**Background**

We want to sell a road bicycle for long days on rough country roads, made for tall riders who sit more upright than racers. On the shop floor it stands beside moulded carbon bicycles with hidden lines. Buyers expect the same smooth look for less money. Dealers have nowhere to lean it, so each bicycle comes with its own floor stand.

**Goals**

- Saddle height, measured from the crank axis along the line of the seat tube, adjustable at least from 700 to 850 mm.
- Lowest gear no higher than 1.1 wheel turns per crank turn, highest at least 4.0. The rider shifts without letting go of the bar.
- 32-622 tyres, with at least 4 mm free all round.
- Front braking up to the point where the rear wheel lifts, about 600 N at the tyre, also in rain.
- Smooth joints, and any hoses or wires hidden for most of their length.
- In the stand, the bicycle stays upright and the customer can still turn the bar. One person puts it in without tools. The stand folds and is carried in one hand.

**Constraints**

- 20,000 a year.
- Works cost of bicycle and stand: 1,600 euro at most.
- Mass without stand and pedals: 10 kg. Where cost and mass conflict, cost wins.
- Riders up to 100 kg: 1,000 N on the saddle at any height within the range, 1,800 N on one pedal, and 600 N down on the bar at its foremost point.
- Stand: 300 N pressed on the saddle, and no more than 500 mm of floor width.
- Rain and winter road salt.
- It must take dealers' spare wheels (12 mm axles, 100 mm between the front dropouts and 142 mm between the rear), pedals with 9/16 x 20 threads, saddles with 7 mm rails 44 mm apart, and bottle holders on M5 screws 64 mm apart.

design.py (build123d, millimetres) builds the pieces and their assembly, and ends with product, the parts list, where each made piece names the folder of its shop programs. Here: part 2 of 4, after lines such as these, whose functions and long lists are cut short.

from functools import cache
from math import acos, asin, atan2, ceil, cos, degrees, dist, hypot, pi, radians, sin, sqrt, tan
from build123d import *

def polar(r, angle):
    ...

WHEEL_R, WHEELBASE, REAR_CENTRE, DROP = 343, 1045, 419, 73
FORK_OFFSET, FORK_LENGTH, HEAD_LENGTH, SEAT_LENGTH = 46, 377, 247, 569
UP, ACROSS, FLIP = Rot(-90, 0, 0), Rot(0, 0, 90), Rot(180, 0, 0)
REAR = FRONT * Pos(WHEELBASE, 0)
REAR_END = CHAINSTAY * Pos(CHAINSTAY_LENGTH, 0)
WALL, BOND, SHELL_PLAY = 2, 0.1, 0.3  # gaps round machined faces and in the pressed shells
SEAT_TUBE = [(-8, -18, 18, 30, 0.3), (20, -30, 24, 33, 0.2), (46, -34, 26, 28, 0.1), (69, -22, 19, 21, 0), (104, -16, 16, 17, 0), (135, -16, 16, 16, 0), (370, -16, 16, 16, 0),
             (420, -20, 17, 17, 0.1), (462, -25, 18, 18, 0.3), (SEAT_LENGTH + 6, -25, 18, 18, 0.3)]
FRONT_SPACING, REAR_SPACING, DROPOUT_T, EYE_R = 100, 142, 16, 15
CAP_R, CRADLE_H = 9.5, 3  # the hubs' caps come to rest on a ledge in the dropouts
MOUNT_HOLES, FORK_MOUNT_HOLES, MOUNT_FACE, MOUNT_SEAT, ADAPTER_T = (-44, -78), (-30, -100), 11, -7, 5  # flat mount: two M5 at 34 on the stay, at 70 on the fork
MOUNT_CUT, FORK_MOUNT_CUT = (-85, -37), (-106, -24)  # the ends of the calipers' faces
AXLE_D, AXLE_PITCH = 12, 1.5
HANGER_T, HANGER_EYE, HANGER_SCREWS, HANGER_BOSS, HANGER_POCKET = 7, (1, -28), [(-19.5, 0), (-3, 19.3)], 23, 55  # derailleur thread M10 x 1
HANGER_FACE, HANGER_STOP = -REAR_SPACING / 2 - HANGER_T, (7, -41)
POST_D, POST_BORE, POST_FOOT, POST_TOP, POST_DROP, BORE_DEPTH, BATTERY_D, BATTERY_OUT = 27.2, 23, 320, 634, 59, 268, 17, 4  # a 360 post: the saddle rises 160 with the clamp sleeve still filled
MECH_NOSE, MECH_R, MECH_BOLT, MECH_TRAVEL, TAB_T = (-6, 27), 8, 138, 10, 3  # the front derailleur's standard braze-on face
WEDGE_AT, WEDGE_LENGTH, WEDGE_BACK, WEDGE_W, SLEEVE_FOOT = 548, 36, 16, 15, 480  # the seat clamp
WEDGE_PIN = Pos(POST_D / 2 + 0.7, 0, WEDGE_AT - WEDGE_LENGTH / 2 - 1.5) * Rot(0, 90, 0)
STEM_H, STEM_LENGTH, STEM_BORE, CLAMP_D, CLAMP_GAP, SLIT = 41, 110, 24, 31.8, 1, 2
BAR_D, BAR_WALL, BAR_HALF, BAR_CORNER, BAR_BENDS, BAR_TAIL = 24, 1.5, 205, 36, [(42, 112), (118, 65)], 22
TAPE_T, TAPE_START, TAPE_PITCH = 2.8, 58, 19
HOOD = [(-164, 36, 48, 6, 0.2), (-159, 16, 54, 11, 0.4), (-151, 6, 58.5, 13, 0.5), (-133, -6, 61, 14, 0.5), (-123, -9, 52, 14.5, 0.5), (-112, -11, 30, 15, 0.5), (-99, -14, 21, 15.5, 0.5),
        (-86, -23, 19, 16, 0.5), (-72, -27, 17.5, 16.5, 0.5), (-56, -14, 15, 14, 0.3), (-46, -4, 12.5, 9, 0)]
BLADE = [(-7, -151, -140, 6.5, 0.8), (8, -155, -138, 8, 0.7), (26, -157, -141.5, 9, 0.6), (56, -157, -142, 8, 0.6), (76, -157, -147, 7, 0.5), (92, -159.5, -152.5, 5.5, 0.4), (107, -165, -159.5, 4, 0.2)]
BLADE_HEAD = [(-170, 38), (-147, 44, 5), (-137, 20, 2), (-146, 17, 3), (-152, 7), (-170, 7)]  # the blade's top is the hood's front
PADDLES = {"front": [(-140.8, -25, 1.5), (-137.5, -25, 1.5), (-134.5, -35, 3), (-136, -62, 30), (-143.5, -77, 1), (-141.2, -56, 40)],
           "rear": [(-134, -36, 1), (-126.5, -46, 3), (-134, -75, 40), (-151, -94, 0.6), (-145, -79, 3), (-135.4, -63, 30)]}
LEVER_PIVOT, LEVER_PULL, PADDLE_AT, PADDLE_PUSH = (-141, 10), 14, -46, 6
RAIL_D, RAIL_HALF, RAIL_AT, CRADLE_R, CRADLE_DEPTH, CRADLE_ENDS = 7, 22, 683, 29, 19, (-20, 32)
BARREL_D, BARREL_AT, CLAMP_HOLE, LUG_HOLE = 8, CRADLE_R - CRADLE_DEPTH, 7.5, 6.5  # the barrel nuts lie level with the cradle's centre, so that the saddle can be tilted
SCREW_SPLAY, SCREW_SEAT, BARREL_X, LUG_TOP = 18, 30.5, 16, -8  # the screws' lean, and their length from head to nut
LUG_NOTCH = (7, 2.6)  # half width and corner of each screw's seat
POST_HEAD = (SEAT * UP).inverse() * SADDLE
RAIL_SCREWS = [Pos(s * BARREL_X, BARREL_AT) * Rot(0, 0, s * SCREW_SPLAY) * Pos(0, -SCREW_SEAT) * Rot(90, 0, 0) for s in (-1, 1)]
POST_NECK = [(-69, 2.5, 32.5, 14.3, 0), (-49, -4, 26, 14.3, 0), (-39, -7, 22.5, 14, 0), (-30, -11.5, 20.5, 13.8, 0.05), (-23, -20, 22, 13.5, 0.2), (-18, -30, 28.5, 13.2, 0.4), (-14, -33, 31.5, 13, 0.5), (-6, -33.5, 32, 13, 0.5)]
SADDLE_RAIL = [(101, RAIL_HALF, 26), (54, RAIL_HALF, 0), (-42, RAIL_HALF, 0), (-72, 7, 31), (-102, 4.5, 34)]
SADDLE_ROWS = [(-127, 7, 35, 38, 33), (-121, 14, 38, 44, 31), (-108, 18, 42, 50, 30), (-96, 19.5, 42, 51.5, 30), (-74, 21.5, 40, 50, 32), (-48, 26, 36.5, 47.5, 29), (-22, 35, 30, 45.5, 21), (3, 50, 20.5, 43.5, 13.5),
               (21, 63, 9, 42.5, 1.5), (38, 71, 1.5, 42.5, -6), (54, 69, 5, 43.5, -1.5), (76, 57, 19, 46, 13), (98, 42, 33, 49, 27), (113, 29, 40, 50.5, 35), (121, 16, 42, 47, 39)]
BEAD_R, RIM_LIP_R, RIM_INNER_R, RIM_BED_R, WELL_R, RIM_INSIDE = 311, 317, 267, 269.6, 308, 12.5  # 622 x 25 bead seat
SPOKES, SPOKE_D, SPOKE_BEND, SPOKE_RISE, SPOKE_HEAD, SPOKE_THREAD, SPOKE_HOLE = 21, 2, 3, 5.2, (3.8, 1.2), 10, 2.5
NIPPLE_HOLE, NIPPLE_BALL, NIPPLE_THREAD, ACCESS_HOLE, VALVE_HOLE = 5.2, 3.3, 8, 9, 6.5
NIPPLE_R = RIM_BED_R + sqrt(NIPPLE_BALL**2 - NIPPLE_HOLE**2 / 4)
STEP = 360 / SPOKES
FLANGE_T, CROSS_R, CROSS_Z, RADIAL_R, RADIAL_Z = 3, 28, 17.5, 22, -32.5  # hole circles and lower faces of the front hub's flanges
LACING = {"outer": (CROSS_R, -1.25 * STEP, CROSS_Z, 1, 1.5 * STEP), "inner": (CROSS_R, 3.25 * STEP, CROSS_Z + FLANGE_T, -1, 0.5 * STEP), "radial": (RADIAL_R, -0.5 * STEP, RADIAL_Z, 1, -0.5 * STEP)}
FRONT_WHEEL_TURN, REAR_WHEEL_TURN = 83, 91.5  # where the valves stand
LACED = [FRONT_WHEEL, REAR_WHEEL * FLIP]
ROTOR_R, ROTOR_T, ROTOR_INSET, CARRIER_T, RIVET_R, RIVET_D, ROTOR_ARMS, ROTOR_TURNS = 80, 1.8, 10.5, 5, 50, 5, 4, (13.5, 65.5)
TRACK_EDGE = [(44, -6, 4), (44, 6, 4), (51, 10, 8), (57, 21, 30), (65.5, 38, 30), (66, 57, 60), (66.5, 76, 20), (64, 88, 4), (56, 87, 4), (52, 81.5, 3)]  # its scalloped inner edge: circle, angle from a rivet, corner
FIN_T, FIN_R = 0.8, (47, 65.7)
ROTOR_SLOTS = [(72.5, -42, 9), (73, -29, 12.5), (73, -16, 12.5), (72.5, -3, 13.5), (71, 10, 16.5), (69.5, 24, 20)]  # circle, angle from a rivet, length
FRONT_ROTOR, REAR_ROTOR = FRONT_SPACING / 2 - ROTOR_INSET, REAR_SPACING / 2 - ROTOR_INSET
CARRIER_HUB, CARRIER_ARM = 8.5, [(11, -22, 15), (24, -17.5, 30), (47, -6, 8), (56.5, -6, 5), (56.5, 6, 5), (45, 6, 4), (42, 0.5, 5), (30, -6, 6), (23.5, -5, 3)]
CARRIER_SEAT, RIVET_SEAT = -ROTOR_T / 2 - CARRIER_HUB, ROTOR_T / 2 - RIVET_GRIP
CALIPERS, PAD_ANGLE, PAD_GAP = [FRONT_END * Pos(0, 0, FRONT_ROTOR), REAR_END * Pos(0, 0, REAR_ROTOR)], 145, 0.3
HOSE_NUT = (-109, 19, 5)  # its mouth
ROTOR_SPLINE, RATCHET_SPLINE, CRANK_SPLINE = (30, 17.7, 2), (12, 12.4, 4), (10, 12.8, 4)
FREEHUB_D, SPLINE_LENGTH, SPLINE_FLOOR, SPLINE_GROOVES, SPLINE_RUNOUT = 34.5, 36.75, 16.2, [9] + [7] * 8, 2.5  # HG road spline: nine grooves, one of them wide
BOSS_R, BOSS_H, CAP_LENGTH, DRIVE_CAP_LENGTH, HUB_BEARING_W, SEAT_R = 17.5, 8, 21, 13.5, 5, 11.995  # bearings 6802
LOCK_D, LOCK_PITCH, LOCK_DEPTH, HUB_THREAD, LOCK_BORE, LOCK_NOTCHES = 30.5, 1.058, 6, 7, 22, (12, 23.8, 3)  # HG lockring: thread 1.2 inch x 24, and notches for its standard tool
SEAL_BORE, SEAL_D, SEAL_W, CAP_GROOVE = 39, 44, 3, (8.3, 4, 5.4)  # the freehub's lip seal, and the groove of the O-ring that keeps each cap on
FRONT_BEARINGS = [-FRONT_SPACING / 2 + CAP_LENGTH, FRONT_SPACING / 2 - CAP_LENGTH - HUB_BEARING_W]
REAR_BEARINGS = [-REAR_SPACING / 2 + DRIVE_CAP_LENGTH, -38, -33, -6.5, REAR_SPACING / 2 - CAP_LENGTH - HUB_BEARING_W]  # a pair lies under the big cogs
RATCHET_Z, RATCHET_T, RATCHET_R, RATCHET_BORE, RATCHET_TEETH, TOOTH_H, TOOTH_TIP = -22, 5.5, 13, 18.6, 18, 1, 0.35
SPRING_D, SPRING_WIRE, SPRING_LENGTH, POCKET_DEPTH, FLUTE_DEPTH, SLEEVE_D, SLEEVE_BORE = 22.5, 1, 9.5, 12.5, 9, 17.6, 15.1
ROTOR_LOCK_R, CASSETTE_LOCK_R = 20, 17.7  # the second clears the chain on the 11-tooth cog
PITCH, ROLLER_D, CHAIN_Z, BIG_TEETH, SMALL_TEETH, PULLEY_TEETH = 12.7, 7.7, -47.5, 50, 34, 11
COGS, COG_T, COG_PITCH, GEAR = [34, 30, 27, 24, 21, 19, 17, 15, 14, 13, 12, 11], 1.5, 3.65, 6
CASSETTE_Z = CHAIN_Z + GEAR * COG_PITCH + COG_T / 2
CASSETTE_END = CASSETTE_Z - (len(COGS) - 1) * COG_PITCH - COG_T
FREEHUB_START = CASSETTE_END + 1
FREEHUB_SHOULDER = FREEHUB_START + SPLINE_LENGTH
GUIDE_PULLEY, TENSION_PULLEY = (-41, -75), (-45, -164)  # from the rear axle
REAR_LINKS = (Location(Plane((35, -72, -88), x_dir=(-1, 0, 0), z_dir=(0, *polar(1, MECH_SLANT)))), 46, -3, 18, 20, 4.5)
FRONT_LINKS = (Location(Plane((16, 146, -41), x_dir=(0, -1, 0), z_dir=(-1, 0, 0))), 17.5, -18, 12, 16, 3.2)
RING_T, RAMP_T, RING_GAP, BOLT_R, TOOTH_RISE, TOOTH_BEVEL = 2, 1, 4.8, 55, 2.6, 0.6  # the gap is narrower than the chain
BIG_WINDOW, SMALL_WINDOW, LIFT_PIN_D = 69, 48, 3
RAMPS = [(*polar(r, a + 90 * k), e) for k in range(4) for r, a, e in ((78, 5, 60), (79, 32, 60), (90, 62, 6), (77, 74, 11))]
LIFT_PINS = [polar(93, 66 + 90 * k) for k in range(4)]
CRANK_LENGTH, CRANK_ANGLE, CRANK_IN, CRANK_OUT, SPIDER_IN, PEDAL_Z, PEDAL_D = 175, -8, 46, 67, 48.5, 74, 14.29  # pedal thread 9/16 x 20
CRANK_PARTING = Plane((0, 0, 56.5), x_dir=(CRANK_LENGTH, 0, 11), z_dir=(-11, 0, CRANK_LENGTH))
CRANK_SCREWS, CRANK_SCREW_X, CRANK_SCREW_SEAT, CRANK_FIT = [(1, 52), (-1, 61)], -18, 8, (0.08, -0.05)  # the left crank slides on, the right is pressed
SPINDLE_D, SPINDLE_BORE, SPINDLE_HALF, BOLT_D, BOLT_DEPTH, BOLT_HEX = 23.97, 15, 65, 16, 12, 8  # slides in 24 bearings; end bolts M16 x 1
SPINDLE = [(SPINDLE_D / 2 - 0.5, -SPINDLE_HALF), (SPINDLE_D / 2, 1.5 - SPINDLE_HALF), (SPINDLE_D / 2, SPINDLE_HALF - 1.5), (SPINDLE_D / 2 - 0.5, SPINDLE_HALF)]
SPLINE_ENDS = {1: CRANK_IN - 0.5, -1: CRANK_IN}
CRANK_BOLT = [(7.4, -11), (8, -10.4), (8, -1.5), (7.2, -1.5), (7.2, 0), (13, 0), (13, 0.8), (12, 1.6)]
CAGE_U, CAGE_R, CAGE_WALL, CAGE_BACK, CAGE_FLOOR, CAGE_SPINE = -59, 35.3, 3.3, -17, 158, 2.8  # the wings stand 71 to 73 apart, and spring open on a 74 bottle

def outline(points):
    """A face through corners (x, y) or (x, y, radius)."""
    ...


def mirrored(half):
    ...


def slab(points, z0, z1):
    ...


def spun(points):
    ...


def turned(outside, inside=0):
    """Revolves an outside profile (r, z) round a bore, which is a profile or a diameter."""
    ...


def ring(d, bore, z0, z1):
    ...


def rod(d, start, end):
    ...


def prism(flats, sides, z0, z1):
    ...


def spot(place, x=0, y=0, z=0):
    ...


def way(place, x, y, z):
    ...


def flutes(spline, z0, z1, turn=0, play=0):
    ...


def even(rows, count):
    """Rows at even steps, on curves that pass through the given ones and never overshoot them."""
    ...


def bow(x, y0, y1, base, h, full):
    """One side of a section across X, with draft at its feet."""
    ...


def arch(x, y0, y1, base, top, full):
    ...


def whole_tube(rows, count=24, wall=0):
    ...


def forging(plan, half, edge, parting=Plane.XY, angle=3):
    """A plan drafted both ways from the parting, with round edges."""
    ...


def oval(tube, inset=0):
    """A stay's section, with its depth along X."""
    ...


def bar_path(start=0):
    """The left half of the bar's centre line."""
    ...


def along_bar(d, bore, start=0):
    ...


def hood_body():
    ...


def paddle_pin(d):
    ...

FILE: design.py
def make_lever_blade():
    x, y = LEVER_PIVOT
    with BuildPart() as part:
        add(whole_tube(HOOD) & slab(BLADE_HEAD, -20, 20))
        add(Rot(0, 0, -90) * whole_tube(BLADE, 16))
        add(slab([(x - 9, 0), (x + 2, -2), (x + 4.5, y + 3, 6), (x + 2, y + 10), (x - 9, y + 10)], -7.9, 7.9))
        add([rod(5, (x, y, -14), (x, y, 14)), paddle_pin(2.5)])
    return part.part


def make_paddle(which):
    """The two shift switches behind the blade, which a finger presses inward."""
    with BuildPart() as part:
        add(forging(PADDLES[which], 5 if which == "front" else 3.5, 0))
        add(paddle_pin(2.6), mode=Mode.SUBTRACT)
        if which == "front":
            add([slab([(-145, y), (-130, y + 2), (-130, y + 3), (-145, y + 1)], s * 4.4, s * 6) for y in range(-68, -32, 4) for s in (-1, 1)], mode=Mode.SUBTRACT)  # grip ribs
    return part.part


@cache
def make_tape_left():
    path, r = bar_path(TAPE_START), BAR_D / 2 + TAPE_T
    with BuildPart() as part:
        add(along_bar(2 * r, BAR_D, TAPE_START))
        laps = [s / path.length for s in range(12, int(path.length) - 6, TAPE_PITCH)]
        add([Plane(path @ t, z_dir=path % t) * ring(2 * r + 2, 2 * r - 1.2, -0.4, 0.4) for t in laps], mode=Mode.SUBTRACT)
        add(Pos(0, 0, BAR_HALF) * hood_body(), mode=Mode.SUBTRACT)
    return part.part.solids().sort_by(SortBy.VOLUME)[-1]


def make_tape_right():
    return make_tape_left().mirror(Plane.XY)


# ---- Seat
POST = [(POST_D / 2 - 0.8, POST_FOOT), (POST_D / 2, POST_FOOT + 2), (POST_D / 2, POST_TOP), (POST_D / 2 + 2.4, POST_TOP + 15)]


@cache
def post_blank():
    """Shaft and head are one forging."""
    head = whole_tube(POST_NECK, 20)
    with BuildPart() as blank:
        add(POST_HEAD * ACROSS * head.split(Plane(Pos(LUG_TOP, 0) * Rot(0, -87, 0))).split(Plane(Pos(LUG_TOP, 0) * Rot(0, -93, 0))))
        add(spun([(0, POST_FOOT - 2.5), (POST_D / 2 + 1.2, POST_FOOT - 1, 2), (POST_D / 2 + 1.2, POST_TOP - 10), (0, POST_TOP - 2)]))
    return blank.part


def make_seatpost():
    r, floor = POST_BORE / 2, POST_FOOT + BORE_DEPTH
    with BuildPart() as part:
        add(post_blank())
        add(spun([(0, POST_FOOT - 3), (20, POST_FOOT - 3), (20, POST[-1][1]), *POST[::-1], (r, POST_FOOT), (r, floor), (0, floor + r / tan(radians(59)))]), mode=Mode.SUBTRACT)
        add(POST_HEAD * Pos(0, BARREL_AT) * ring(2 * CRADLE_R, 0, -20, 20), mode=Mode.SUBTRACT)
        w, corner = LUG_NOTCH
        for place in RAIL_SCREWS:
            add(POST_HEAD * place * ring(LUG_HOLE, 0, -15, 1), mode=Mode.SUBTRACT)
            add(POST_HEAD * place * (Plane.XZ * slab([(w, 16), (w, 0, corner), (-w, 0, corner), (-w, 16)], -15, 15)), mode=Mode.SUBTRACT)
    return part.part


def make_seat_collar():
    return spun([(POST_D / 2 - 0.4, 0), (17, 0), (16.5, 6, 1.5), (POST_D / 2 - 0.47, 6)])


def make_battery_sleeve():
    """Squeezed between the battery and the post's bore"""
    r = POST_BORE / 2
    return turned([(12.5, -2), (12.5, 0), (r + 0.5, 0), (r + 0.2, 28), (r - 0.5, 30)], [(BATTERY_D / 2 - 0.15, -2), (BATTERY_D / 2 - 0.45, 30)])


def dovetail(play=0):
    """Keeps the wedge in the sleeve when the post is out"""
    return outline(mirrored([(9, -3 - play), (WEDGE_BACK + play, -WEDGE_W / 2 - 1.65 * play, 0.6)]))


def wedge_section():
    with BuildSketch() as section:
        add(dovetail())
        Circle(POST_D / 2, mode=Mode.SUBTRACT)
    return section.face()


def make_seat_wedge():
    with BuildPart() as part:
        extrude(wedge_section(), WEDGE_LENGTH / 2, both=True)
    return part.part


def sleeve_section(bore=POST_D + 0.1):
    (_, rear, front, half, full), inset = SEAT_TUBE[-1], WALL + SHELL_PLAY
    skin = Plane.YZ.to_local_coords(Face(Wire([bow(0, inset - front, -rear - inset, 0, s * (half - inset), full) for s in (1, -1)])))
    with BuildSketch() as section:
        add(skin)
        Circle(bore / 2, mode=Mode.SUBTRACT)
        add(dovetail(0.4), mode=Mode.SUBTRACT)
    return section.face()


def make_clamp_sleeve():
    """Guides the post and takes the set screw's thrust round it; the wedge stands on a pin in it"""
    with BuildPart() as part:
        extrude(Pos(0, 0, SLEEVE_FOOT) * sleeve_section(), SEAT_LENGTH - SLEEVE_FOOT, dir=(0, 0, 1))
        add([rod(6, (WEDGE_BACK, 0, WEDGE_AT), (25, 0, WEDGE_AT)), WEDGE_PIN * ring(3, 0, 0, 10)], mode=Mode.SUBTRACT)
    return part.part


def rail_grooves():
    return [rod(RAIL_D, (-40, y, 0), (40, y, 0)) for y in (-RAIL_HALF, RAIL_HALF)]


def make_rail_cradle():
    """A round belly that turns in the post's head, and a long trough for each rail."""
    (x0, x1), parting = CRADLE_ENDS, Plane.XY.offset(-4.5)
    side = [(x0 - 1, 0), (x0 - 1, -6), (-11, -16, 20), (3, -19.5, 20), (x1 + 1, -7), (x1 + 1, 0)]
    with BuildPart() as part:
        add(forging(mirrored([(-16, -22, 2), (16, -22, 2)]), 16, 0, parting) & rod(2 * CRADLE_R, (0, -30, BARREL_AT), (0, 30, BARREL_AT)))
        add([Pos(0, s * RAIL_HALF) * forging(mirrored([(x0, -6, 3), (x1, -6, 3)]), 16, 0, parting) & Plane.XZ * slab(side, -30, 30) for s in (-1, 1)])
        split(bisect_by=Plane.XY.offset(-1), keep=Keep.BOTTOM)
        add(rail_grooves(), mode=Mode.SUBTRACT)
    return part.part


CLAMP_PARTING = Plane.XY.offset(5.8)


@cache
def rail_clamp_blank():
    plan = [(-25, -10, 7), (-14, -12, 3), (-14, -27, 3), (10, -27, 3), (10, -12, 2), (25, -10, 7)]
    with BuildPart() as blank:
        add(forging(mirrored(plan), 3.5, 1.2, CLAMP_PARTING))
        add(rail_grooves() + [Pos(x, 0, BARREL_AT) * UP * spun([(0, -7.8), (BARREL_D / 2, -7.3), (BARREL_D / 2, 7.3), (0, 7.8)]) for x in (-BARREL_X, BARREL_X)], mode=Mode.SUBTRACT)
    return blank.part


def make_rail_clamp():
    with BuildPart() as part:
        add(rail_clamp_blank())
        add([UP.inverse() * place * ring(CLAMP_HOLE, 0, -30, -10) for place in RAIL_SCREWS], mode=Mode.SUBTRACT)
    return part.part


def saddle_section(x, w, edge, crown, foot):
    """The padded cover, and the base that stands in under its edge."""
    cover = bow(x, -w, w, edge, crown - edge, 0.1)
    base = [(x, y, z) for y, z in ((-w, edge), (1 - w, edge - 0.3), (2.5 - w, foot), (w - 2.5, foot), (w - 1, edge - 0.3), (w, edge))]
    return Wire([cover, *[Edge.make_line(a, b) for a, b in zip(base, base[1:])]])

def make_saddle():
    rows = even(SADDLE_ROWS, 24)
    with BuildPart() as part:
        add(Solid.make_loft([saddle_section(*row) for row in rows]))
        add(Solid.make_loft([arch(x, 7 - w, w - 7, foot - 4, crown - 11, 0.1) for x, w, _, crown, foot in rows[3:-3]]), mode=Mode.SUBTRACT)
        add(Plane.XZ * forging([(-123, 36), (-123, 30, 2), (-103, 28, 4), (-92, 33, 3), (-92, 43), (-110, 43)], 10, 0, angle=5))  # the bumpers, which hold the rails' ends
        add(Plane.XZ * forging([(86, 39), (97, 24), (98, 18), (108, 19, 4), (117, 38), (100, 42)], 27, 0, angle=3))
        for s in (1, -1):
            with BuildLine() as rail:
                FilletPolyline(*[(x, s * y, z) for x, y, z in SADDLE_RAIL], radius=18)
            with BuildSketch(Plane(rail.wire() @ 0, z_dir=rail.wire() % 0)):
                Circle(RAIL_D / 2)
            sweep(path=rail.wire())
    return part.part


# ---- Wheels
def rim_section():
    skin = [(RIM_INNER_R, 6.3, 8), (295, 15, 100), (RIM_LIP_R, 14.7, 0.6), (RIM_LIP_R, RIM_INSIDE, 0.6), (BEAD_R, RIM_INSIDE), (BEAD_R, 7.5), (WELL_R, 5.5)]
    void = [(RIM_BED_R, 5.7, 3), (295.2, 13.8, 80), (BEAD_R - 1.2, 13.6, 0.5), (BEAD_R - 1.2, 8.1), (WELL_R - 1.2, 6.1)]
    with BuildSketch() as section:
        for half, mode in ((skin, Mode.ADD), (void, Mode.SUBTRACT)):
            add(outline(mirrored(half)), mode=mode)
    return section.face()


def make_rim():
    with BuildPart() as part:
        revolve(Plane.XZ * rim_section(), Axis.Z)
        holes = [rod(NIPPLE_HOLE, (260, 0, 0), (280, 0, 0)), rod(ACCESS_HOLE, (300, 0, 0), (320, 0, 0))]
        add([Rot(0, 0, (k + 0.5) * STEP) * hole for k in range(SPOKES) for hole in holes], mode=Mode.SUBTRACT)
        add(rod(VALVE_HOLE, (260, 0, 0), (320, 0, 0)), mode=Mode.SUBTRACT)
    return part.part


def make_rim_tape():
    with BuildPart() as part:
        bed = mirrored([(BEAD_R, -10), (BEAD_R, -7.5), (WELL_R, -5.5)])
        add(spun(bed + [(r + 0.3, z) for r, z in bed[::-1]]))
        add(rod(6, (300, 0, 0), (320, 0, 0)), mode=Mode.SUBTRACT)
    return part.part


def make_tyre():
    with BuildPart() as part:
        with BuildSketch(Plane.XZ):
            for inset, mode in ((0, Mode.ADD), (2.4, Mode.SUBTRACT)):
                w = RIM_INSIDE - inset
                with BuildLine():
                    ThreePointArc((RIM_LIP_R + inset / 3, w), (WHEEL_R - inset, 0), (RIM_LIP_R + inset / 3, -w))
                    Polyline((RIM_LIP_R + inset / 3, -w), (BEAD_R, -w), (BEAD_R, w), (RIM_LIP_R + inset / 3, w))
                make_face(mode=mode)
        revolve()
    return part.part


def make_valve():
    """Along Z from the wheel's centre."""
    seat = WELL_R + 0.3
    return turned([(1.6, 238), (2.4, 240), (2.4, 250), (3, 250), (3, seat), (4.6, seat), (4.6, seat + 2)], 1.5)


def spoke_run(kind):
    """A spoke's reach across the wheel from its hole to its nipple, its rise along the elbow, and its heading."""
    r, angle, seat, sense, nipple = LACING[kind]
    (x0, y0), (x1, y1) = polar(r, angle), polar(NIPPLE_R, nipple)
    return hypot(x1 - x0, y1 - y0), -sense * seat - SPOKE_RISE, degrees(atan2(y1 - y0, x1 - x0))


def spoke_places(kind):
    r, angle, seat, sense, _ = LACING[kind]
    place = Pos(*polar(r, angle), seat) * Rot(0, 0, spoke_run(kind)[2]) * (Pos() if sense > 0 else FLIP)
    return [wheel * Rot(0, 0, 3 * STEP * k) * place for wheel in LACED for k in range(SPOKES // 3)]


def nipple_places(kind):
    reach, rise, _ = spoke_run(kind)
    return [place * Location(Plane((reach, 0, SPOKE_RISE + rise), z_dir=(reach, 0, rise))) for place in spoke_places(kind)]


def spoke_path(kind):
    reach, rise, _ = spoke_run(kind)
    with BuildLine() as path:
        FilletPolyline((0, 0, -SPOKE_HEAD[1]), (0, 0, SPOKE_RISE), (reach, 0, SPOKE_RISE + rise), radius=SPOKE_BEND)
    return path.wire()


def make_spoke(kind):
    with BuildPart() as part:
        with BuildSketch(Plane.XY.offset(-SPOKE_HEAD[1])):
            Circle(SPOKE_D / 2)
        sweep(path=spoke_path(kind))
        add(ring(SPOKE_HEAD[0], 0, -SPOKE_HEAD[1], 0))
    return part.part


def make_nipple():
    with BuildPart() as part:
        Sphere(NIPPLE_BALL)
        split(bisect_by=Plane.XY.offset(0.8), keep=Keep.BOTTOM)
        add(ring(3.8, 0, -14, 0))
        Hole(SPOKE_D / 2)
        add(ring(2.3, 0, -14, -NIPPLE_THREAD), mode=Mode.SUBTRACT)
    return part.part


def hub_profiles(rear):
    """A hub shell's outside and its bore, from right to left."""
    seat = (REAR_ROTOR if rear else FRONT_ROTOR) + CARRIER_SEAT
    end, lock = seat + BOSS_H, LOCK_D / 2
    right, left = (REAR_BEARINGS if rear else FRONT_BEARINGS)[-2:]
    cross, radial = CROSS_R + 4, RADIAL_R + 4
    if rear:
        start, a, b = RATCHET_Z + TOOTH_H / 2, -CROSS_Z - FLANGE_T, -RADIAL_Z - FLANGE_T
        outside = [(SEAL_D / 2 + 1.5, start - SEAL_W), (SEAL_D / 2 + 1.5, a), (cross, a), (cross, a + FLANGE_T), (16.5, a + FLANGE_T), (16.5, b), (radial, b), (radial, b + FLANGE_T), (19.5, b + FLANGE_T)]
        bore = [(SEAL_D / 2, start - SEAL_W), (SEAL_D / 2, start), (RATCHET_R + 0.1, start), (RATCHET_R + 0.1, start + POCKET_DEPTH), (SEAT_R, start + POCKET_DEPTH)]
    else:
        start, a, b = RADIAL_Z - 3, RADIAL_Z, CROSS_Z
        outside = [(15, start), (15, a), (radial, a), (radial, a + FLANGE_T), (14.5, a + FLANGE_T), (14.5, b), (cross, b), (cross, b + FLANGE_T), (19.5, b + FLANGE_T)]
        bore = [(SEAT_R, start)]
    outside += [(19.5, seat), (BOSS_R, seat), (BOSS_R, end)]
    bore += [(SEAT_R, right + HUB_BEARING_W), (11, right + HUB_BEARING_W), (11, left), (SEAT_R, left), (SEAT_R, end - HUB_THREAD - 2),
             (lock - LOCK_PITCH / 2, end - HUB_THREAD - 2), (lock - LOCK_PITCH / 2, end - HUB_THREAD), (lock, end - HUB_THREAD), (lock, end)]
    return outside, bore


def spoke_holes(rear):
    """Each flange hole: its place at the head's seat, and the way in."""
    turn = -1 if rear else 1
    return [((*polar(r, turn * (angle + 3 * STEP * k)), turn * seat), turn * sense) for r, angle, seat, sense, _ in LACING.values() for k in range(SPOKES // 3)]


def make_hub(rear):
    outside, bore = hub_profiles(rear)
    start, end = outside[0][1] + SEAL_W, outside[-1][1]
    with BuildPart() as part:
        add(turned(outside, bore))
        add([rod(SPOKE_HOLE, (x, y, z), (x, y, z + sense * FLANGE_T)) for (x, y, z), sense in spoke_holes(rear)], mode=Mode.SUBTRACT)
        add(flutes(ROTOR_SPLINE, end - BOSS_H, end, ROTOR_TURNS[rear]), mode=Mode.SUBTRACT)
        if rear:
            add(flutes(RATCHET_SPLINE, start, start + FLUTE_DEPTH), mode=Mode.SUBTRACT)
    return part.part


def axle_profile(rear):
    right, left = (REAR_BEARINGS if rear else FRONT_BEARINGS)[-2:]
    end = (REAR_SPACING if rear else FRONT_SPACING) / 2 - 4
    return [(7.2, -end), (7.5, 0.8 - end), (7.5, right + HUB_BEARING_W), (8.7, right + HUB_BEARING_W), (8.7, left), (7.5, left), (7.5, end - 0.8), (7.2, end)]


def make_hub_axle(rear):
    return turned(axle_profile(rear), AXLE_D + 0.2)


def sleeve_length(k):
    return REAR_BEARINGS[k + 1] - REAR_BEARINGS[k] - HUB_BEARING_W


def make_axle_sleeve(k):
    return ring(SLEEVE_D, SLEEVE_BORE, 0, sleeve_length(k))


def end_cap_profiles(length):
    return [(8.9, 0), (8.9, 2), (CAP_R, 2.6), (CAP_R, length - 1.2), (CAP_R - 1.2, length)], [(7.53, 0), (7.53, length - 3), (6.1, length - 3), (6.1, length)]


def make_end_cap(length=CAP_LENGTH):
    r, z0, z1 = CAP_GROOVE
    with BuildPart() as part:
        add(turned(*end_cap_profiles(length)))
        add(ring(2 * r, 0, z0, z1), mode=Mode.SUBTRACT)
    return part.part


def make_drive_cap():
    return make_end_cap(DRIVE_CAP_LENGTH)


def thru_axle_profile(rear):
    tip = -(REAR_SPACING if rear else FRONT_SPACING) - 2 * DROPOUT_T
    return [(5.1, tip), (6, tip + 0.9), (6, tip + 19), (5, tip + 19), (5, tip + 22), (5.97, tip + 22), (5.97, 0), (10.5, 0), (10.5, 3.2), (9.7, 4)]


THRU_AXLE_BORE, SOCKET_FLOOR = [(0, -8.8), (3, -7), (3, 3.4), (5.5, 3.4), (5.5, 4)], -4


def make_thru_axle(rear):
    outside = thru_axle_profile(rear)
    with BuildPart() as part:
        add(turned(outside, [(0, outside[0][1]), *THRU_AXLE_BORE]))
        add(prism(6, 6, SOCKET_FLOOR, 4), mode=Mode.SUBTRACT)
    return part.part


def freehub_profiles():
    start, end, lock = FREEHUB_START, RATCHET_Z - TOOTH_H / 2, LOCK_D / 2
    outer, inner, minor = REAR_BEARINGS[0] + HUB_BEARING_W, REAR_BEARINGS[1], lock - LOCK_PITCH / 2
    return ([(FREEHUB_D / 2, start), (FREEHUB_D / 2, FREEHUB_SHOULDER), (SEAL_BORE / 2, FREEHUB_SHOULDER), (SEAL_BORE / 2, end - 0.5), (SEAL_BORE / 2 - 0.3, end)],
            [(lock, start), (lock, start + LOCK_DEPTH), (minor, start + LOCK_DEPTH), (minor, start + LOCK_DEPTH + 2), (SEAT_R, start + LOCK_DEPTH + 2),
             (SEAT_R, outer), (11, outer), (11, inner), (SEAT_R, inner), (SEAT_R, end - RATCHET_T), (RATCHET_R + 0.1, end - RATCHET_T), (RATCHET_R + 0.1, end)])


def spline_grooves(play=0):
    """They run out in the shoulder, short of the seal's land."""
    plans = [mirrored([(-FREEHUB_SHOULDER - SPLINE_RUNOUT, play - w / 2, SPLINE_RUNOUT), (-CASSETTE_END, play - w / 2)]) for w in SPLINE_GROOVES]
    return [Rot(0, 0, 360 * k / len(plans)) * Rot(0, 90, 0) * slab(plan, SPLINE_FLOOR + play, 21) for k, plan in enumerate(plans)]


def make_freehub_body():
    outside, bore = freehub_profiles()
    end = outside[-1][1]
    with BuildPart() as part:
        add(turned(outside, bore))
        add(spline_grooves() + flutes(RATCHET_SPLINE, end - RATCHET_T, end), mode=Mode.SUBTRACT)
    return part.part


def make_freehub_seal():
    lip, r = SEAL_BORE / 2 - 0.1, SEAL_D / 2 + 0.05
    return spun([(r, 0), (r, SEAL_W), (r - 1.2, SEAL_W), (r - 1.2, 1.2), (lip, 0.9), (lip, 0.2), (r - 1.2, 0)])


def ratchet_blank(z0, z1):
    return ring(2 * RATCHET_R, RATCHET_BORE, z0, z1).fuse(*flutes(RATCHET_SPLINE, z0, z1, play=0.2))


def ratchet_teeth(tip=TOOTH_TIP):
    """Saw teeth about z = 0, whose steep flanks drive counter-clockwise."""
    step, h = 360 / RATCHET_TEETH, TOOTH_H / 2
    tooth = Solid.make_loft([Wire.make_polygon([(*polar(r, 0), -h), (*polar(r, step), -h), (*polar(r, step), h)]) for r in (8.5, 14)], ruled=True)
    tooth &= ring(2 * RATCHET_R, RATCHET_BORE, -h, tip)
    return [Rot(0, 0, k * step) * tooth for k in range(RATCHET_TEETH)]


def make_ratchet_ring():
    with BuildPart() as part:
        add(ratchet_blank(-RATCHET_T - TOOTH_H / 2, -TOOTH_H / 2))
        add(ratchet_teeth())
    return part.part


def make_ratchet_spring():
    return ring(SPRING_D, SPRING_D - 2 * SPRING_WIRE, 0, SPRING_LENGTH)


def lockring_profile(flange):
    r = LOCK_D / 2
    return [(r - 0.6, -LOCK_DEPTH), (r, 0.6 - LOCK_DEPTH), (r, -1.5), (r - 0.8, -1.5), (r - 0.8, 0), (flange, 0), (flange, 1.7), (flange - 0.8, 2.5)]


def lockring_bore():
    count, d, width = LOCK_NOTCHES
    with BuildPart() as bore:
        with BuildSketch():
            Circle(LOCK_BORE / 2)
            with PolarLocations(d / 2 - 1, count):
                RectangleRounded(2, width, 0.3)
        extrude(amount=LOCK_DEPTH + 1, both=True)
    return bore.part


def make_lockring(flange=ROTOR_LOCK_R):
    with BuildPart() as part:
        add(turned(lockring_profile(flange)))
        add(lockring_bore(), mode=Mode.SUBTRACT)
    return part.part


def make_rotor():
    with BuildPart() as part:
        with BuildSketch():
            Circle(ROTOR_R)
            add(outline([(*polar(r, a + 360 * k / ROTOR_ARMS), corner) for k in range(ROTOR_ARMS) for r, a, corner in TRACK_EDGE]), mode=Mode.SUBTRACT)
            with PolarLocations(RIVET_R, ROTOR_ARMS):
                Circle(RIVET_D / 2, mode=Mode.SUBTRACT)
            for r, angle, length in ROTOR_SLOTS:
                with PolarLocations(r, ROTOR_ARMS, angle):
                    SlotOverall(length, 4.5, rotation=48, mode=Mode.SUBTRACT)
            with PolarLocations(ROTOR_R + 18.5, ROTOR_ARMS, 39):
                Circle(20, mode=Mode.SUBTRACT)
        extrude(amount=ROTOR_T / 2, both=True)
    return part.part


def make_rotor_fins():
    """Four aluminium cooling fins, which fill the track's scallops."""
    with BuildPart() as part:
        with BuildSketch(Plane.XY.offset(-ROTOR_T / 2)):
            Circle(FIN_R[1])
            Circle(FIN_R[0], mode=Mode.SUBTRACT)
            with PolarLocations(RIVET_R, ROTOR_ARMS):
                Circle(6)
                Circle(RIVET_D / 2, mode=Mode.SUBTRACT)
            with PolarLocations(FIN_R[1] + 1, ROTOR_ARMS, 17):
                Circle(7, mode=Mode.SUBTRACT)
        extrude(amount=-FIN_T)
    return part.part


CARRIER_PARTING = Plane.XY.offset(-ROTOR_T / 2 - FIN_T)


@cache
def carrier_blank():
    """Four slim arms that leave the hub at a tangent, and thicken toward it."""
    plan = [(*spot(Rot(0, 0, 360 * k / ROTOR_ARMS), x, y)[:2], r) for k in range(ROTOR_ARMS) for x, y, r in CARRIER_ARM]
    face = -ROTOR_T / 2
    side = [(0, CARRIER_SEAT), (28, CARRIER_SEAT, 10), (41, RIVET_SEAT - 1, 3), (44.5, RIVET_SEAT, 2), (60, RIVET_SEAT), (60, face - FIN_T), (42, face - FIN_T), (36, face), (0, face)]
    return forging(plan, CARRIER_HUB + 1, 0, CARRIER_PARTING) & spun(side)


def carrier_bore():
    return ring(2 * BOSS_R + 0.06, 0, CARRIER_SEAT - 1, 0).cut(*flutes(ROTOR_SPLINE, CARRIER_SEAT - 1, 0, play=0.06))


def make_rotor_carrier():
    with BuildPart() as part:
        add(carrier_blank())
        add(carrier_bore(), mode=Mode.SUBTRACT)
        with PolarLocations(RIVET_R, ROTOR_ARMS):
            Hole(RIVET_D / 2)
    return part.part


def piston_housing(top):
    """It narrows in facets from the rotor's slot to its cover."""
    foot = [(-92, 21, 3), (-44, 21, 4), (-41, 35, 6), (-50, 47, 9), (-53, 61, 4), (-76, 52, 20), (-88, 37, 9)]
    cover = [(-77, 31, 2), (-64, 27, 3), (-52, 35, 3), (-54, 42, 3), (-62, 50, 2), (-70, 44, 12), (-79, 35, 2)]
    return Solid.make_loft([(Pos(0, 0, z) * outline(plan)).outer_wire() for plan, z in ((foot, top / 4), (foot, 0.62 * top), (cover, top))], ruled=True)


def make_caliper(rear):
    foot = DROPOUT_T / 2 + ROTOR_INSET
    with BuildPart() as part:
        add([forging(bridge, 12.5, 3, angle=5) for bridge in ([(-95, 37, 5), (-95, 22, 5), (-82, 21, 5), (-78, 36, 5)], [(-71, 69, 5), (-67, 50, 5), (-49, 47, 5), (-50, 64, 8), (-59, 75, 8)])])
        add([piston_housing(19), piston_housing(-16)])
        for at, d in (((-55.5, 55), 11), ((-62, 67), 8), ((-89, 29), 9)):  # the bolts through both halves
            add(Pos(at) * turned([(d / 2, 8), (d / 2 - 0.3, 17, 1)]))
            add(Pos(at) * prism(d / 2 - 1, 6, 14, 17), mode=Mode.SUBTRACT)
        add(Pos(-55, 62, 6) * Rot(0, 0, -22) * UP * turned([(3.5, 0), (3.5, 5), (2, 5), (2, 6.5), (3, 6.5), (3, 10.5, 1.5)]))  # bleed nipple
        add(Pos(HOSE_NUT) * Rot(0, 90, 0) * turned([(3, 0), (3.6, 8), (3.6, 15), (5, 15), (5, 27, 2)]).fuse(prism(8, 6, 8, 14)))  # the hose's nut and boot
        add(slab([(-85, MOUNT_FACE), (-37, MOUNT_FACE), (-37, 22, 4), (-47, 25, 10), (-75, 25, 10), (-85, 23, 4)], foot - 7, foot + 5.5))
        add([ring(2 * ROTOR_R + 3, 0, -5, 5), ring(120, 0, -10.5, 5.5), *[Rot(0, 0, PAD_ANGLE) * slab(mirrored([(x, -17), (115, -17)]), -z, z) for x, z in ((70, 5), (90, 20))]], mode=Mode.SUBTRACT)
        if rear:
            add([rod(5, (x, MOUNT_FACE, foot), (x, MOUNT_FACE + 11, foot)) for x in MOUNT_HOLES], mode=Mode.SUBTRACT)
        else:
            add(slab([(x, MOUNT_FACE + y) for x, y in zip(sorted(FORK_MOUNT_CUT * 2), (ADAPTER_T, 0, 0, ADAPTER_T))], foot - 6, foot + 6))
            add([rod(6, (x, MOUNT_FACE, foot), (x, MOUNT_FACE + ADAPTER_T, foot)) for x in FORK_MOUNT_HOLES], mode=Mode.SUBTRACT)
    return part.part


def make_brake_pad():
    z = ROTOR_T / 2 + PAD_GAP
    with BuildPart() as part:
        add(slab([(66, -13), (79, -16.8), (100, -16.8, 3), (103, 0, 40), (100, 16.8, 3), (79, 16.8), (66, 13)], z, 5))
        add([Plane.XZ.offset(y) * slab([(90.5, 4), (100, 4), (100, 10, 3), (96, 14, 2), (90.5, 14)], -0.9, 0.9) for y in range(-14, 15, 4)])  # cooling fins
    return part.part


# ---- Drive
def pitch_r(teeth):
    return PITCH / 2 / sin(pi / teeth)


def sprocket(teeth, turn=0):
    """A face with a roller's seat at the angle turn."""
    r, step = pitch_r(teeth), 360 / teeth
    tip = step / 2 - degrees(0.6 / r)
    seat = [Vector(r, 0) + Vector(polar(ROLLER_D / 2, a)) for a in (240, 180, 120)]
    tips = [polar(r + TOOTH_RISE, a) for a in (-tip, tip, step - tip)]
    tooth = [Edge.make_line(tips[0], seat[0]), Edge.make_three_point_arc(*seat), Edge.make_line(seat[2], tips[1]), Edge.make_line(*tips[1:])]
    return Face(Wire([edge.rotate(Axis.Z, turn + k * step) for k in range(teeth) for edge in tooth]))

@cache
def chain_run():
    """The rollers' places about the rear axle, and the angle of a roller on each wheel."""
    wheels = [((-REAR_CENTRE, -DROP), BIG_TEETH, 1), (TENSION_PULLEY, PULLEY_TEETH, 1), (GUIDE_PULLEY, PULLEY_TEETH, -1), ((0, 0), COGS[GEAR], 1)]
    spans = []
    for (a, m, s), (b, n, t) in zip(wheels, wheels[1:] + wheels[:1]):
        normal = degrees(atan2(b[1] - a[1], b[0] - a[0]) - acos((s * pitch_r(m) - t * pitch_r(n)) / dist(a, b)))
        spans.append((normal, Vector(a) + Vector(polar(s * pitch_r(m), normal)), Vector(b) + Vector(polar(t * pitch_r(n), normal))))
    wraps = [s * (spans[k][0] - spans[k - 1][0]) % 360 * n / 360 for k, (_, n, s) in enumerate(wheels)]
    free = sum((b - a).length for _, a, b in spans)
    pitch = free / (2 * round((free / PITCH + sum(wraps)) / 2) - sum(wraps))
    rollers, turns, at = [], [], (CRANK_ANGLE - spans[-1][0]) * BIG_TEETH / 360 % 1
    for k, (centre, n, s) in enumerate(wheels):
        start, (_, a, b) = spans[k - 1][0] + 180 * (s < 0), spans[k]
        turns.append(start + s * at * 360 / n)
        rollers += [Vector(centre) + Vector(polar(pitch_r(n), turns[k] + s * i * 360 / n)) for i in range(ceil(wraps[k] - at))]
        at, links = (at - wraps[k]) % 1, (b - a).length / pitch
        rollers += [a + (b - a) * ((at + i) / links) for i in range(ceil(links - at))]
        at = (at - links) % 1
    return rollers, turns


def link_plate(r, z0, z1):
    eye, waist = (PITCH / 2 - r / 2, r * sin(radians(60))), (0, 2.8)
    arcs = [Edge.make_three_point_arc((eye[0], -eye[1]), (PITCH / 2 + r, 0), eye), Edge.make_three_point_arc(eye, waist, (-eye[0], eye[1]))]
    return Solid.extrude(Pos(0, 0, z0) * Face(Wire(arcs + [arc.rotate(Axis.Z, 180) for arc in arcs])), (0, 0, z1 - z0))


def make_chain():
    rollers, roller = chain_run()[0], ring(ROLLER_D - 0.15, 0, -1.1, 1.1)
    plates = link_plate(4.4, 1.1, 1.85), link_plate(4.1, 1.85, 2.6)
    links = [Pos((a + b) / 2) * Rot(0, 0, degrees(atan2((b - a).Y, (b - a).X))) * turn * plates[k % 2]
             for k, (a, b) in enumerate(zip(rollers, rollers[1:] + rollers[:1])) for turn in (Pos(), FLIP)]
    return Solid.fuse(*links, *[Pos(p) * roller for p in rollers])


def make_cassette():
    turn = chain_run()[1][3] - REAR_WHEEL_TURN
    cogs = []
    for k, teeth in enumerate(COGS):
        r = pitch_r(teeth) / 2
        windows = [Pos(*polar(r + 6, a)) * Wire.make_circle(min(r - 15, 15)) for a in range(0, 360, 60) if teeth > 20]
        cogs.append(Solid.extrude(Pos(0, 0, CASSETTE_Z - k * COG_PITCH) * Face(sprocket(teeth, turn).outer_wire(), windows), (0, 0, -COG_T)))
    bore = ring(FREEHUB_D + 0.2, 0, CASSETTE_END, FREEHUB_SHOULDER).cut(*spline_grooves(0.1))
    dish = ring(49, 0, FREEHUB_SHOULDER, CASSETTE_Z)  # the biggest cog overhangs the freehub's shoulder
    return ring(36, 0, CASSETTE_END, CASSETTE_Z).fuse(*cogs, ring(54, 0, FREEHUB_SHOULDER - 1, CASSETTE_Z)).cut(bore).cut(dish)


def chainring_face(teeth, window, pins=()):
    with BuildSketch() as face:
        add(sprocket(teeth))
        Circle(window, mode=Mode.SUBTRACT)
        with PolarLocations((window + BOLT_R - 5) / 2, 4, 45):
            RectangleRounded(max(window - BOLT_R + 14, 11), 24, 4)
        with PolarLocations(BOLT_R, 4, 45):
            Circle(3.1, mode=Mode.SUBTRACT)
        for at in pins:
            with Locations(at):
                Circle(LIFT_PIN_D / 2, mode=Mode.SUBTRACT)
    return face.face()


def tooth_envelope(teeth):
    """The tips are bevelled on both sides, for a chain that comes in askew."""
    r, run = pitch_r(teeth) + TOOTH_RISE, tan(radians(60))
    return spun([(0, 0), (r - run * TOOTH_BEVEL, 0), (r + run * (RING_T / 2 - TOOTH_BEVEL), RING_T / 2), (r - run * TOOTH_BEVEL, RING_T), (0, RING_T)])


def make_big_chainring():
    """Four ramps on the inner face lead the chain up to the lifting pins."""
    with BuildPart() as part:
        extrude(Pos(0, 0, -RAMP_T) * chainring_face(BIG_TEETH, BIG_WINDOW, LIFT_PINS), RAMP_T + RING_T, dir=(0, 0, 1))
        add(tooth_envelope(BIG_TEETH) + slab(RAMPS, -RAMP_T, 0), mode=Mode.INTERSECT)
    return part.part


def make_small_chainring():
    with BuildPart() as part:
        extrude(chainring_face(SMALL_TEETH, SMALL_WINDOW), RING_T, dir=(0, 0, 1))
        add(tooth_envelope(SMALL_TEETH), mode=Mode.INTERSECT)
    return part.part


def make_ring_spacer():
    return ring(12, 7, 0, RING_GAP)


@cache
def crank_blank(right):
    end, low = CRANK_LENGTH + 16, SPIDER_IN if right else CRANK_IN
    plan = [(end, -15.5, 15), (end, 15.5, 15)]
    if right:
        leg = [(64, 34, 7), (64, 56, 7)]
        plan += [(24, 18.5, 2)] + [(*polar(r, a + 90 * k), e) for k in range(4) for r, a, e in leg + [(31, 90, 10)] * (k < 3)] + [(24, -18.5, 2)]
        top = [(24, CRANK_OUT, 60), (-18, CRANK_OUT, 20), (-70, 55)]
    else:
        plan += [(-26, 18.5, 11), (-26, -18.5, 11)]
        top = [(24, CRANK_OUT, 60), (-70, CRANK_OUT)]
    side = [(-70, low), (52 if right else 22, low, 40), (155, PEDAL_Z - 13, 60), (200, PEDAL_Z - 13), (200, PEDAL_Z), (155, PEDAL_Z, 60), *top]
    with BuildPart() as blank:
        add(forging(plan, 14, 0, CRANK_PARTING, 7) & Plane.XZ * slab(side, -70, 70))
        if right:
            add(turned([(16, CRANK_IN), (18, SPIDER_IN + 1)]))
    return blank.part


def crank_bore(right):
    return ring(SPINDLE_D + CRANK_FIT[right], 0, CRANK_IN - 1, CRANK_OUT + 1).cut(*flutes(CRANK_SPLINE, CRANK_IN - 1, CRANK_OUT + 1, play=CRANK_FIT[right]))


def make_crank(right):
    with BuildPart() as part:
        add(crank_blank(right))
        add(crank_bore(right), mode=Mode.SUBTRACT)
        add(Pos(CRANK_LENGTH, 0) * ring(PEDAL_D, 0, CRANK_IN, PEDAL_Z + 1), mode=Mode.SUBTRACT)
        if right:
            add([Pos(*polar(BOLT_R, 45 + 90 * k)) * ring(6, 0, CRANK_IN, PEDAL_Z) for k in range(4)], mode=Mode.SUBTRACT)
        else:
            add(slab([(-30, -SLIT / 2), (-8, -SLIT / 2), (-8, SLIT / 2), (-30, SLIT / 2)], CRANK_IN - 1, CRANK_OUT + 1), mode=Mode.SUBTRACT)
            for s, z in CRANK_SCREWS:
                add([rod(d, (CRANK_SCREW_X, 20 * s, z), (CRANK_SCREW_X, y * s, z)) for d, y in ((9, CRANK_SCREW_SEAT), (5.5, 0), (5, -20))], mode=Mode.SUBTRACT)
    return part.part


def make_spindle():
    with BuildPart() as part:
        add(turned(SPINDLE, SPINDLE_BORE))
        add([flute for s, z in SPLINE_ENDS.items() for flute in flutes(CRANK_SPLINE, s * z, s * SPINDLE_HALF)], mode=Mode.SUBTRACT)
        add([ring(BOLT_D, 0, s * (SPINDLE_HALF - BOLT_DEPTH), s * SPINDLE_HALF) for s in (-1, 1)], mode=Mode.SUBTRACT)
    return part.part


def make_crank_bolt():
    with BuildPart() as part:
        add(turned(CRANK_BOLT))
        add(prism(BOLT_HEX, 6, -12, 3), mode=Mode.SUBTRACT)
    return part.part


HANGER_BOLT = spot(REAR.inverse() * REAR_END, *HANGER_EYE)[:2]


def link_places(links):
    place, _, angle, spacing, *_ = links
    return [place * Pos(0, s * spacing / 2) * Rot(0, 0, angle) for s in (-1, 1)]


def knuckle_place(links):
    return links[0] * Pos(polar(*links[1:3]))


def link_swing(links, travel):
    """The angle through which the links turn to carry the cage so far inward."""
    place, length, angle, *_ = links
    return degrees(asin(sin(radians(angle)) + travel / way(place, 0, 1, 0)[2] / length)) - angle


def make_link(links):
    _, length, _, _, height, r = links
    with BuildPart() as part:
        with BuildSketch():
            with Locations((length / 2, 0)):
                SlotCenterToCenter(length, 2 * r)
            with Locations((0, 0), (length, 0)):
                Circle(1.55, mode=Mode.SUBTRACT)
        extrude(amount=height / 2, both=True)
        chamfer(part.faces().filter_by(Plane.XY).edges().filter_by(lambda edge: edge.length > 10), 0.8)
        with BuildSketch(Plane.XZ):
            with Locations((length / 2, 0)):
                RectangleRounded(length - 4 * r, height / 2.5, 2)
        extrude(amount=r, both=True, mode=Mode.SUBTRACT)
    return part.part


def clevis(links, side):
    """Two cheeks and two pins for the links' ends, on a back that lies to that side along X."""
    *_, spacing, height, r = links
    half, back, gap = spacing / 2 + r + 0.5, side * (r + 0.8), height / 2 + 0.1
    with BuildPart() as part:
        add(slab(mirrored([(-side * r, -half, r), (back + side * 4, -half, 2)]), -gap - 3.5, gap + 3.5))
        add(slab(mirrored([(-side * 10, -half), (back, -half)]), -gap, gap), mode=Mode.SUBTRACT)
        add([Pos(0, s * spacing / 2) * ring(3, 0, -gap - 4, gap + 4) for s in (-1, 1)])
    return part.part


def make_rear_derailleur():
    """The fixed part, about the rear axle: the bracket on the hanger, and the motor's housing."""
    (x, y), face, place = HANGER_BOLT, HANGER_FACE, REAR_LINKS[0]
    with BuildPart() as part:
        add([place * clevis(REAR_LINKS, -1), place * forging([(-7, -13.5, 2), (-7, 13.5, 2), (-30, 15, 8), (-41, 4, 8), (-36, -13.5, 8)], 15, 4, angle=6)])
        add(forging([(x - 11, y - 8, 9), (x + 16, y - 13, 20), (47, -62, 5), (63, -53, 6), (x + 32, y + 2, 25), (x - 7, y + 12, 9)], 5, 2, Plane.XY.offset(face - 5)))
        add(Pos(x, y) * turned([(8, face - 13, 1.5), (8, face - 1), (5, face - 1), (5, face + HANGER_T)]))
        add(Pos(x, y) * prism(5, 6, face - 13, face - 8), mode=Mode.SUBTRACT)
        add(REAR.inverse() * REAR_END * Pos(HANGER_STOP) * slab([(0, 0), (8, 0), (8, 5), (0, 4)], face - 3, face + HANGER_T - 1))  # the B-screw's lug
    return part.part


def make_rear_knuckle():
    """The links carry it across the cassette; its barrel holds the cage's pivot and spring."""
    place = knuckle_place(REAR_LINKS)
    with BuildPart() as part:
        add([place * clevis(REAR_LINKS, 1), place * forging([(7, -13, 2), (30, -9, 7), (30, 11, 7), (7, 13, 2)], 12, 3, angle=6)])
        add(Pos(GUIDE_PULLEY) * turned([(11, -98, 4), (13, -75), (13, -62), (9, CHAIN_Z - 5.1)]))
        add(Pos(GUIDE_PULLEY) * ring(8.1, 0, CHAIN_Z - 25.1, CHAIN_Z), mode=Mode.SUBTRACT)
    return part.part


def make_rear_cage():
    (gx, gy), (tx, ty) = GUIDE_PULLEY, TENSION_PULLEY
    cage = [(gx - 26, gy + 16, 16), (gx + 13, gy + 16, 14), (tx + 13, ty + 22, 30), (tx + 33, ty - 22, 4), (tx + 26, ty - 32, 4), (tx - 13, ty - 19, 12), (tx + 1, ty + 32, 30), (gx - 22, gy - 12, 30)]
    with BuildPart() as part:
        for z in (CHAIN_Z + 3, CHAIN_Z - 5):
            with BuildSketch(Plane.XY.offset(z)):
                add(outline(cage))
                add([outline([(tx + 12, ty - 16, 2), (tx + 24, ty - 24, 2), (tx + 17, ty - 4, 1)]), outline([(gx, gy - 14, 2), (gx + 5, gy - 14, 2), (gx + 4, gy - 30, 2), (gx - 1, gy - 30, 2)])], mode=Mode.SUBTRACT)
            extrude(amount=2)
        add([Pos(p) * ring(5, 0, CHAIN_Z - 4, CHAIN_Z + 4) for p in (GUIDE_PULLEY, TENSION_PULLEY)])
        add([Pos(GUIDE_PULLEY) * ring(8, 0, CHAIN_Z - 25, CHAIN_Z - 4), Pos(tx + 27, ty - 26) * ring(5, 0, CHAIN_Z - 4, CHAIN_Z + 4)])
    return part.part


def make_pulley():
    with BuildPart() as part:
        extrude(sprocket(PULLEY_TEETH), 1, both=True)
        add(ring(14, 0, -2.9, 2.9))
        Hole(2.55)
    return part.part


TAB_FACE, TAB_ENDS = MECH_NOSE[0] - MECH_R - TAB_T, (MECH_BOLT - MECH_TRAVEL / 2 - 6, MECH_BOLT + MECH_TRAVEL / 2 + 6)


def tab_section():
    x, y = MECH_NOSE
    _, _, front, half, full = SEAT_TUBE[5]
    with BuildSketch() as section:
        add(outline([(TAB_FACE, y + 8.5, 2), (TAB_FACE, 16, 6), (-12, 7), (-4, 12), (x, 17, 1), (x - 4, y - 8.5), (x - 4, y + 8.5, 0.5)]))
        add(oval((front, half, full, WALL), -BOND), mode=Mode.SUBTRACT)
        with Locations(MECH_NOSE):
            Circle(MECH_R, mode=Mode.SUBTRACT)
    return section.face()


def make_derailleur_tab():
    """Welded to the seat tube's right side. The slot sets the cage's height, and the round seat its yaw."""
    with BuildPart() as part:
        extrude(Pos(0, 0, TAB_ENDS[0]) * tab_section(), TAB_ENDS[1] - TAB_ENDS[0], dir=(0, 0, 1))
        with BuildSketch(Plane.YZ):
            with Locations((MECH_NOSE[1], MECH_BOLT)):
                SlotCenterToCenter(MECH_TRAVEL, 6, rotation=90)
        extrude(amount=-25, mode=Mode.SUBTRACT)
    return part.part


def make_front_derailleur():
    """The fixed part, about the bracket, with Y up the seat tube: round mounting nose, motor housing, and the lug for the wire."""
    x, y = MECH_NOSE
    with BuildPart() as part:
        add(UP * Pos(x, y) * ring(2 * MECH_R, 0, MECH_BOLT - 7, MECH_BOLT + 17))
        add(FRONT_LINKS[0] * clevis(FRONT_LINKS, -1))
        add(forging([(-9, 151, 3), (35, 151, 3), (33, 160, 5), (8, 166, 12), (-9, 163, 6)], 16, 2.5, Plane.XY.offset(-37), 6))
        add(forging([(16, 158, 2), (30, 156, 2), (27, 170, 4), (18, 172, 3)], 6, 1.5, Plane.XY.offset(-30)))
        add(Pos(19, 142, -25) * Rot(0, 90, 0) * turned([(6, -20), (6, 12), (5, 16, 2)]).fuse(slab(mirrored([(-4, -3), (4, -3)]), -18, 12).moved(Pos(0, 8))))  # the worm's case
        add(rod(5, (x - MECH_R, MECH_BOLT, -y), (x + 4, MECH_BOLT, -y)), mode=Mode.SUBTRACT)
    return part.part


def make_front_cage():
    """The outer plate clears the big ring's teeth; the deep inner one lifts the chain from the small ring."""
    outer = [(-22, 107, 2), (14, 108, 90), (56, 89, 2), (61, 94, 2), (32, 124, 12), (-14, 121, 6)]
    inner = [(-20, 104, 4), (-6, 91, 12), (26, 88, 60), (56, 80, 3), (61, 94, 2), (32, 124, 12), (-14, 121, 6)]
    with BuildPart() as part:
        add([slab(outer, CHAIN_Z - 5.2, CHAIN_Z - 4), slab(inner, CHAIN_Z + 4, CHAIN_Z + 5.2)])
        add(slab([(30, 96, 1.5), (48, 89, 1.5), (36, 106, 2), (24, 108, 2)], CHAIN_Z + 3, CHAIN_Z + 6), mode=Mode.SUBTRACT)
        add([slab(bridge, CHAIN_Z - 5, CHAIN_Z + 5) for bridge in ([(-8, 119), (2, 119), (2, 121), (-8, 121)], [(56, 91), (57, 90), (60, 93.5), (59, 94.5)])])
        add(knuckle_place(FRONT_LINKS) * clevis(FRONT_LINKS, 1))
    return part.part


# ---- Bottle cage
def cage_slit():
    """The wedge between the wings, from the spine to the open front, where it flares to break their edges."""
    return Plane.XZ * slab(mirrored([(0, -6.5), (-93.5, -13.5), (-140, -50)]), -340, -140)


def cage_front():
    """What lies before the spine: the screws' heads sink clear of the bottle, and the tongue hooks over its shoulder."""
    seat = CAGE_BACK - CAGE_SPINE
    face = [(-140, CAGE_FLOOR - 2), (seat, CAGE_FLOOR, 3), (seat, 193, 3), (-23.3, 200, 6), (-23.3, 234, 6), (seat, 242, 3), (seat, 257, 3), (-23.5, 263, 6), (-25.5, 278, 25), (-31, 288, 20), (-37.5, 298.5), (-37.5, 305), (-140, 307)]
    return slab(face, -20, 20) & cage_slit()


def cage_room(play=0):
    """The bottle's room beside the slit."""
    r = CAGE_R - play
    return Pos(CAGE_U, 0) * UP * turned([(r, CAGE_FLOOR), (r + 1.7, CAGE_FLOOR + 180)]) - cage_slit()
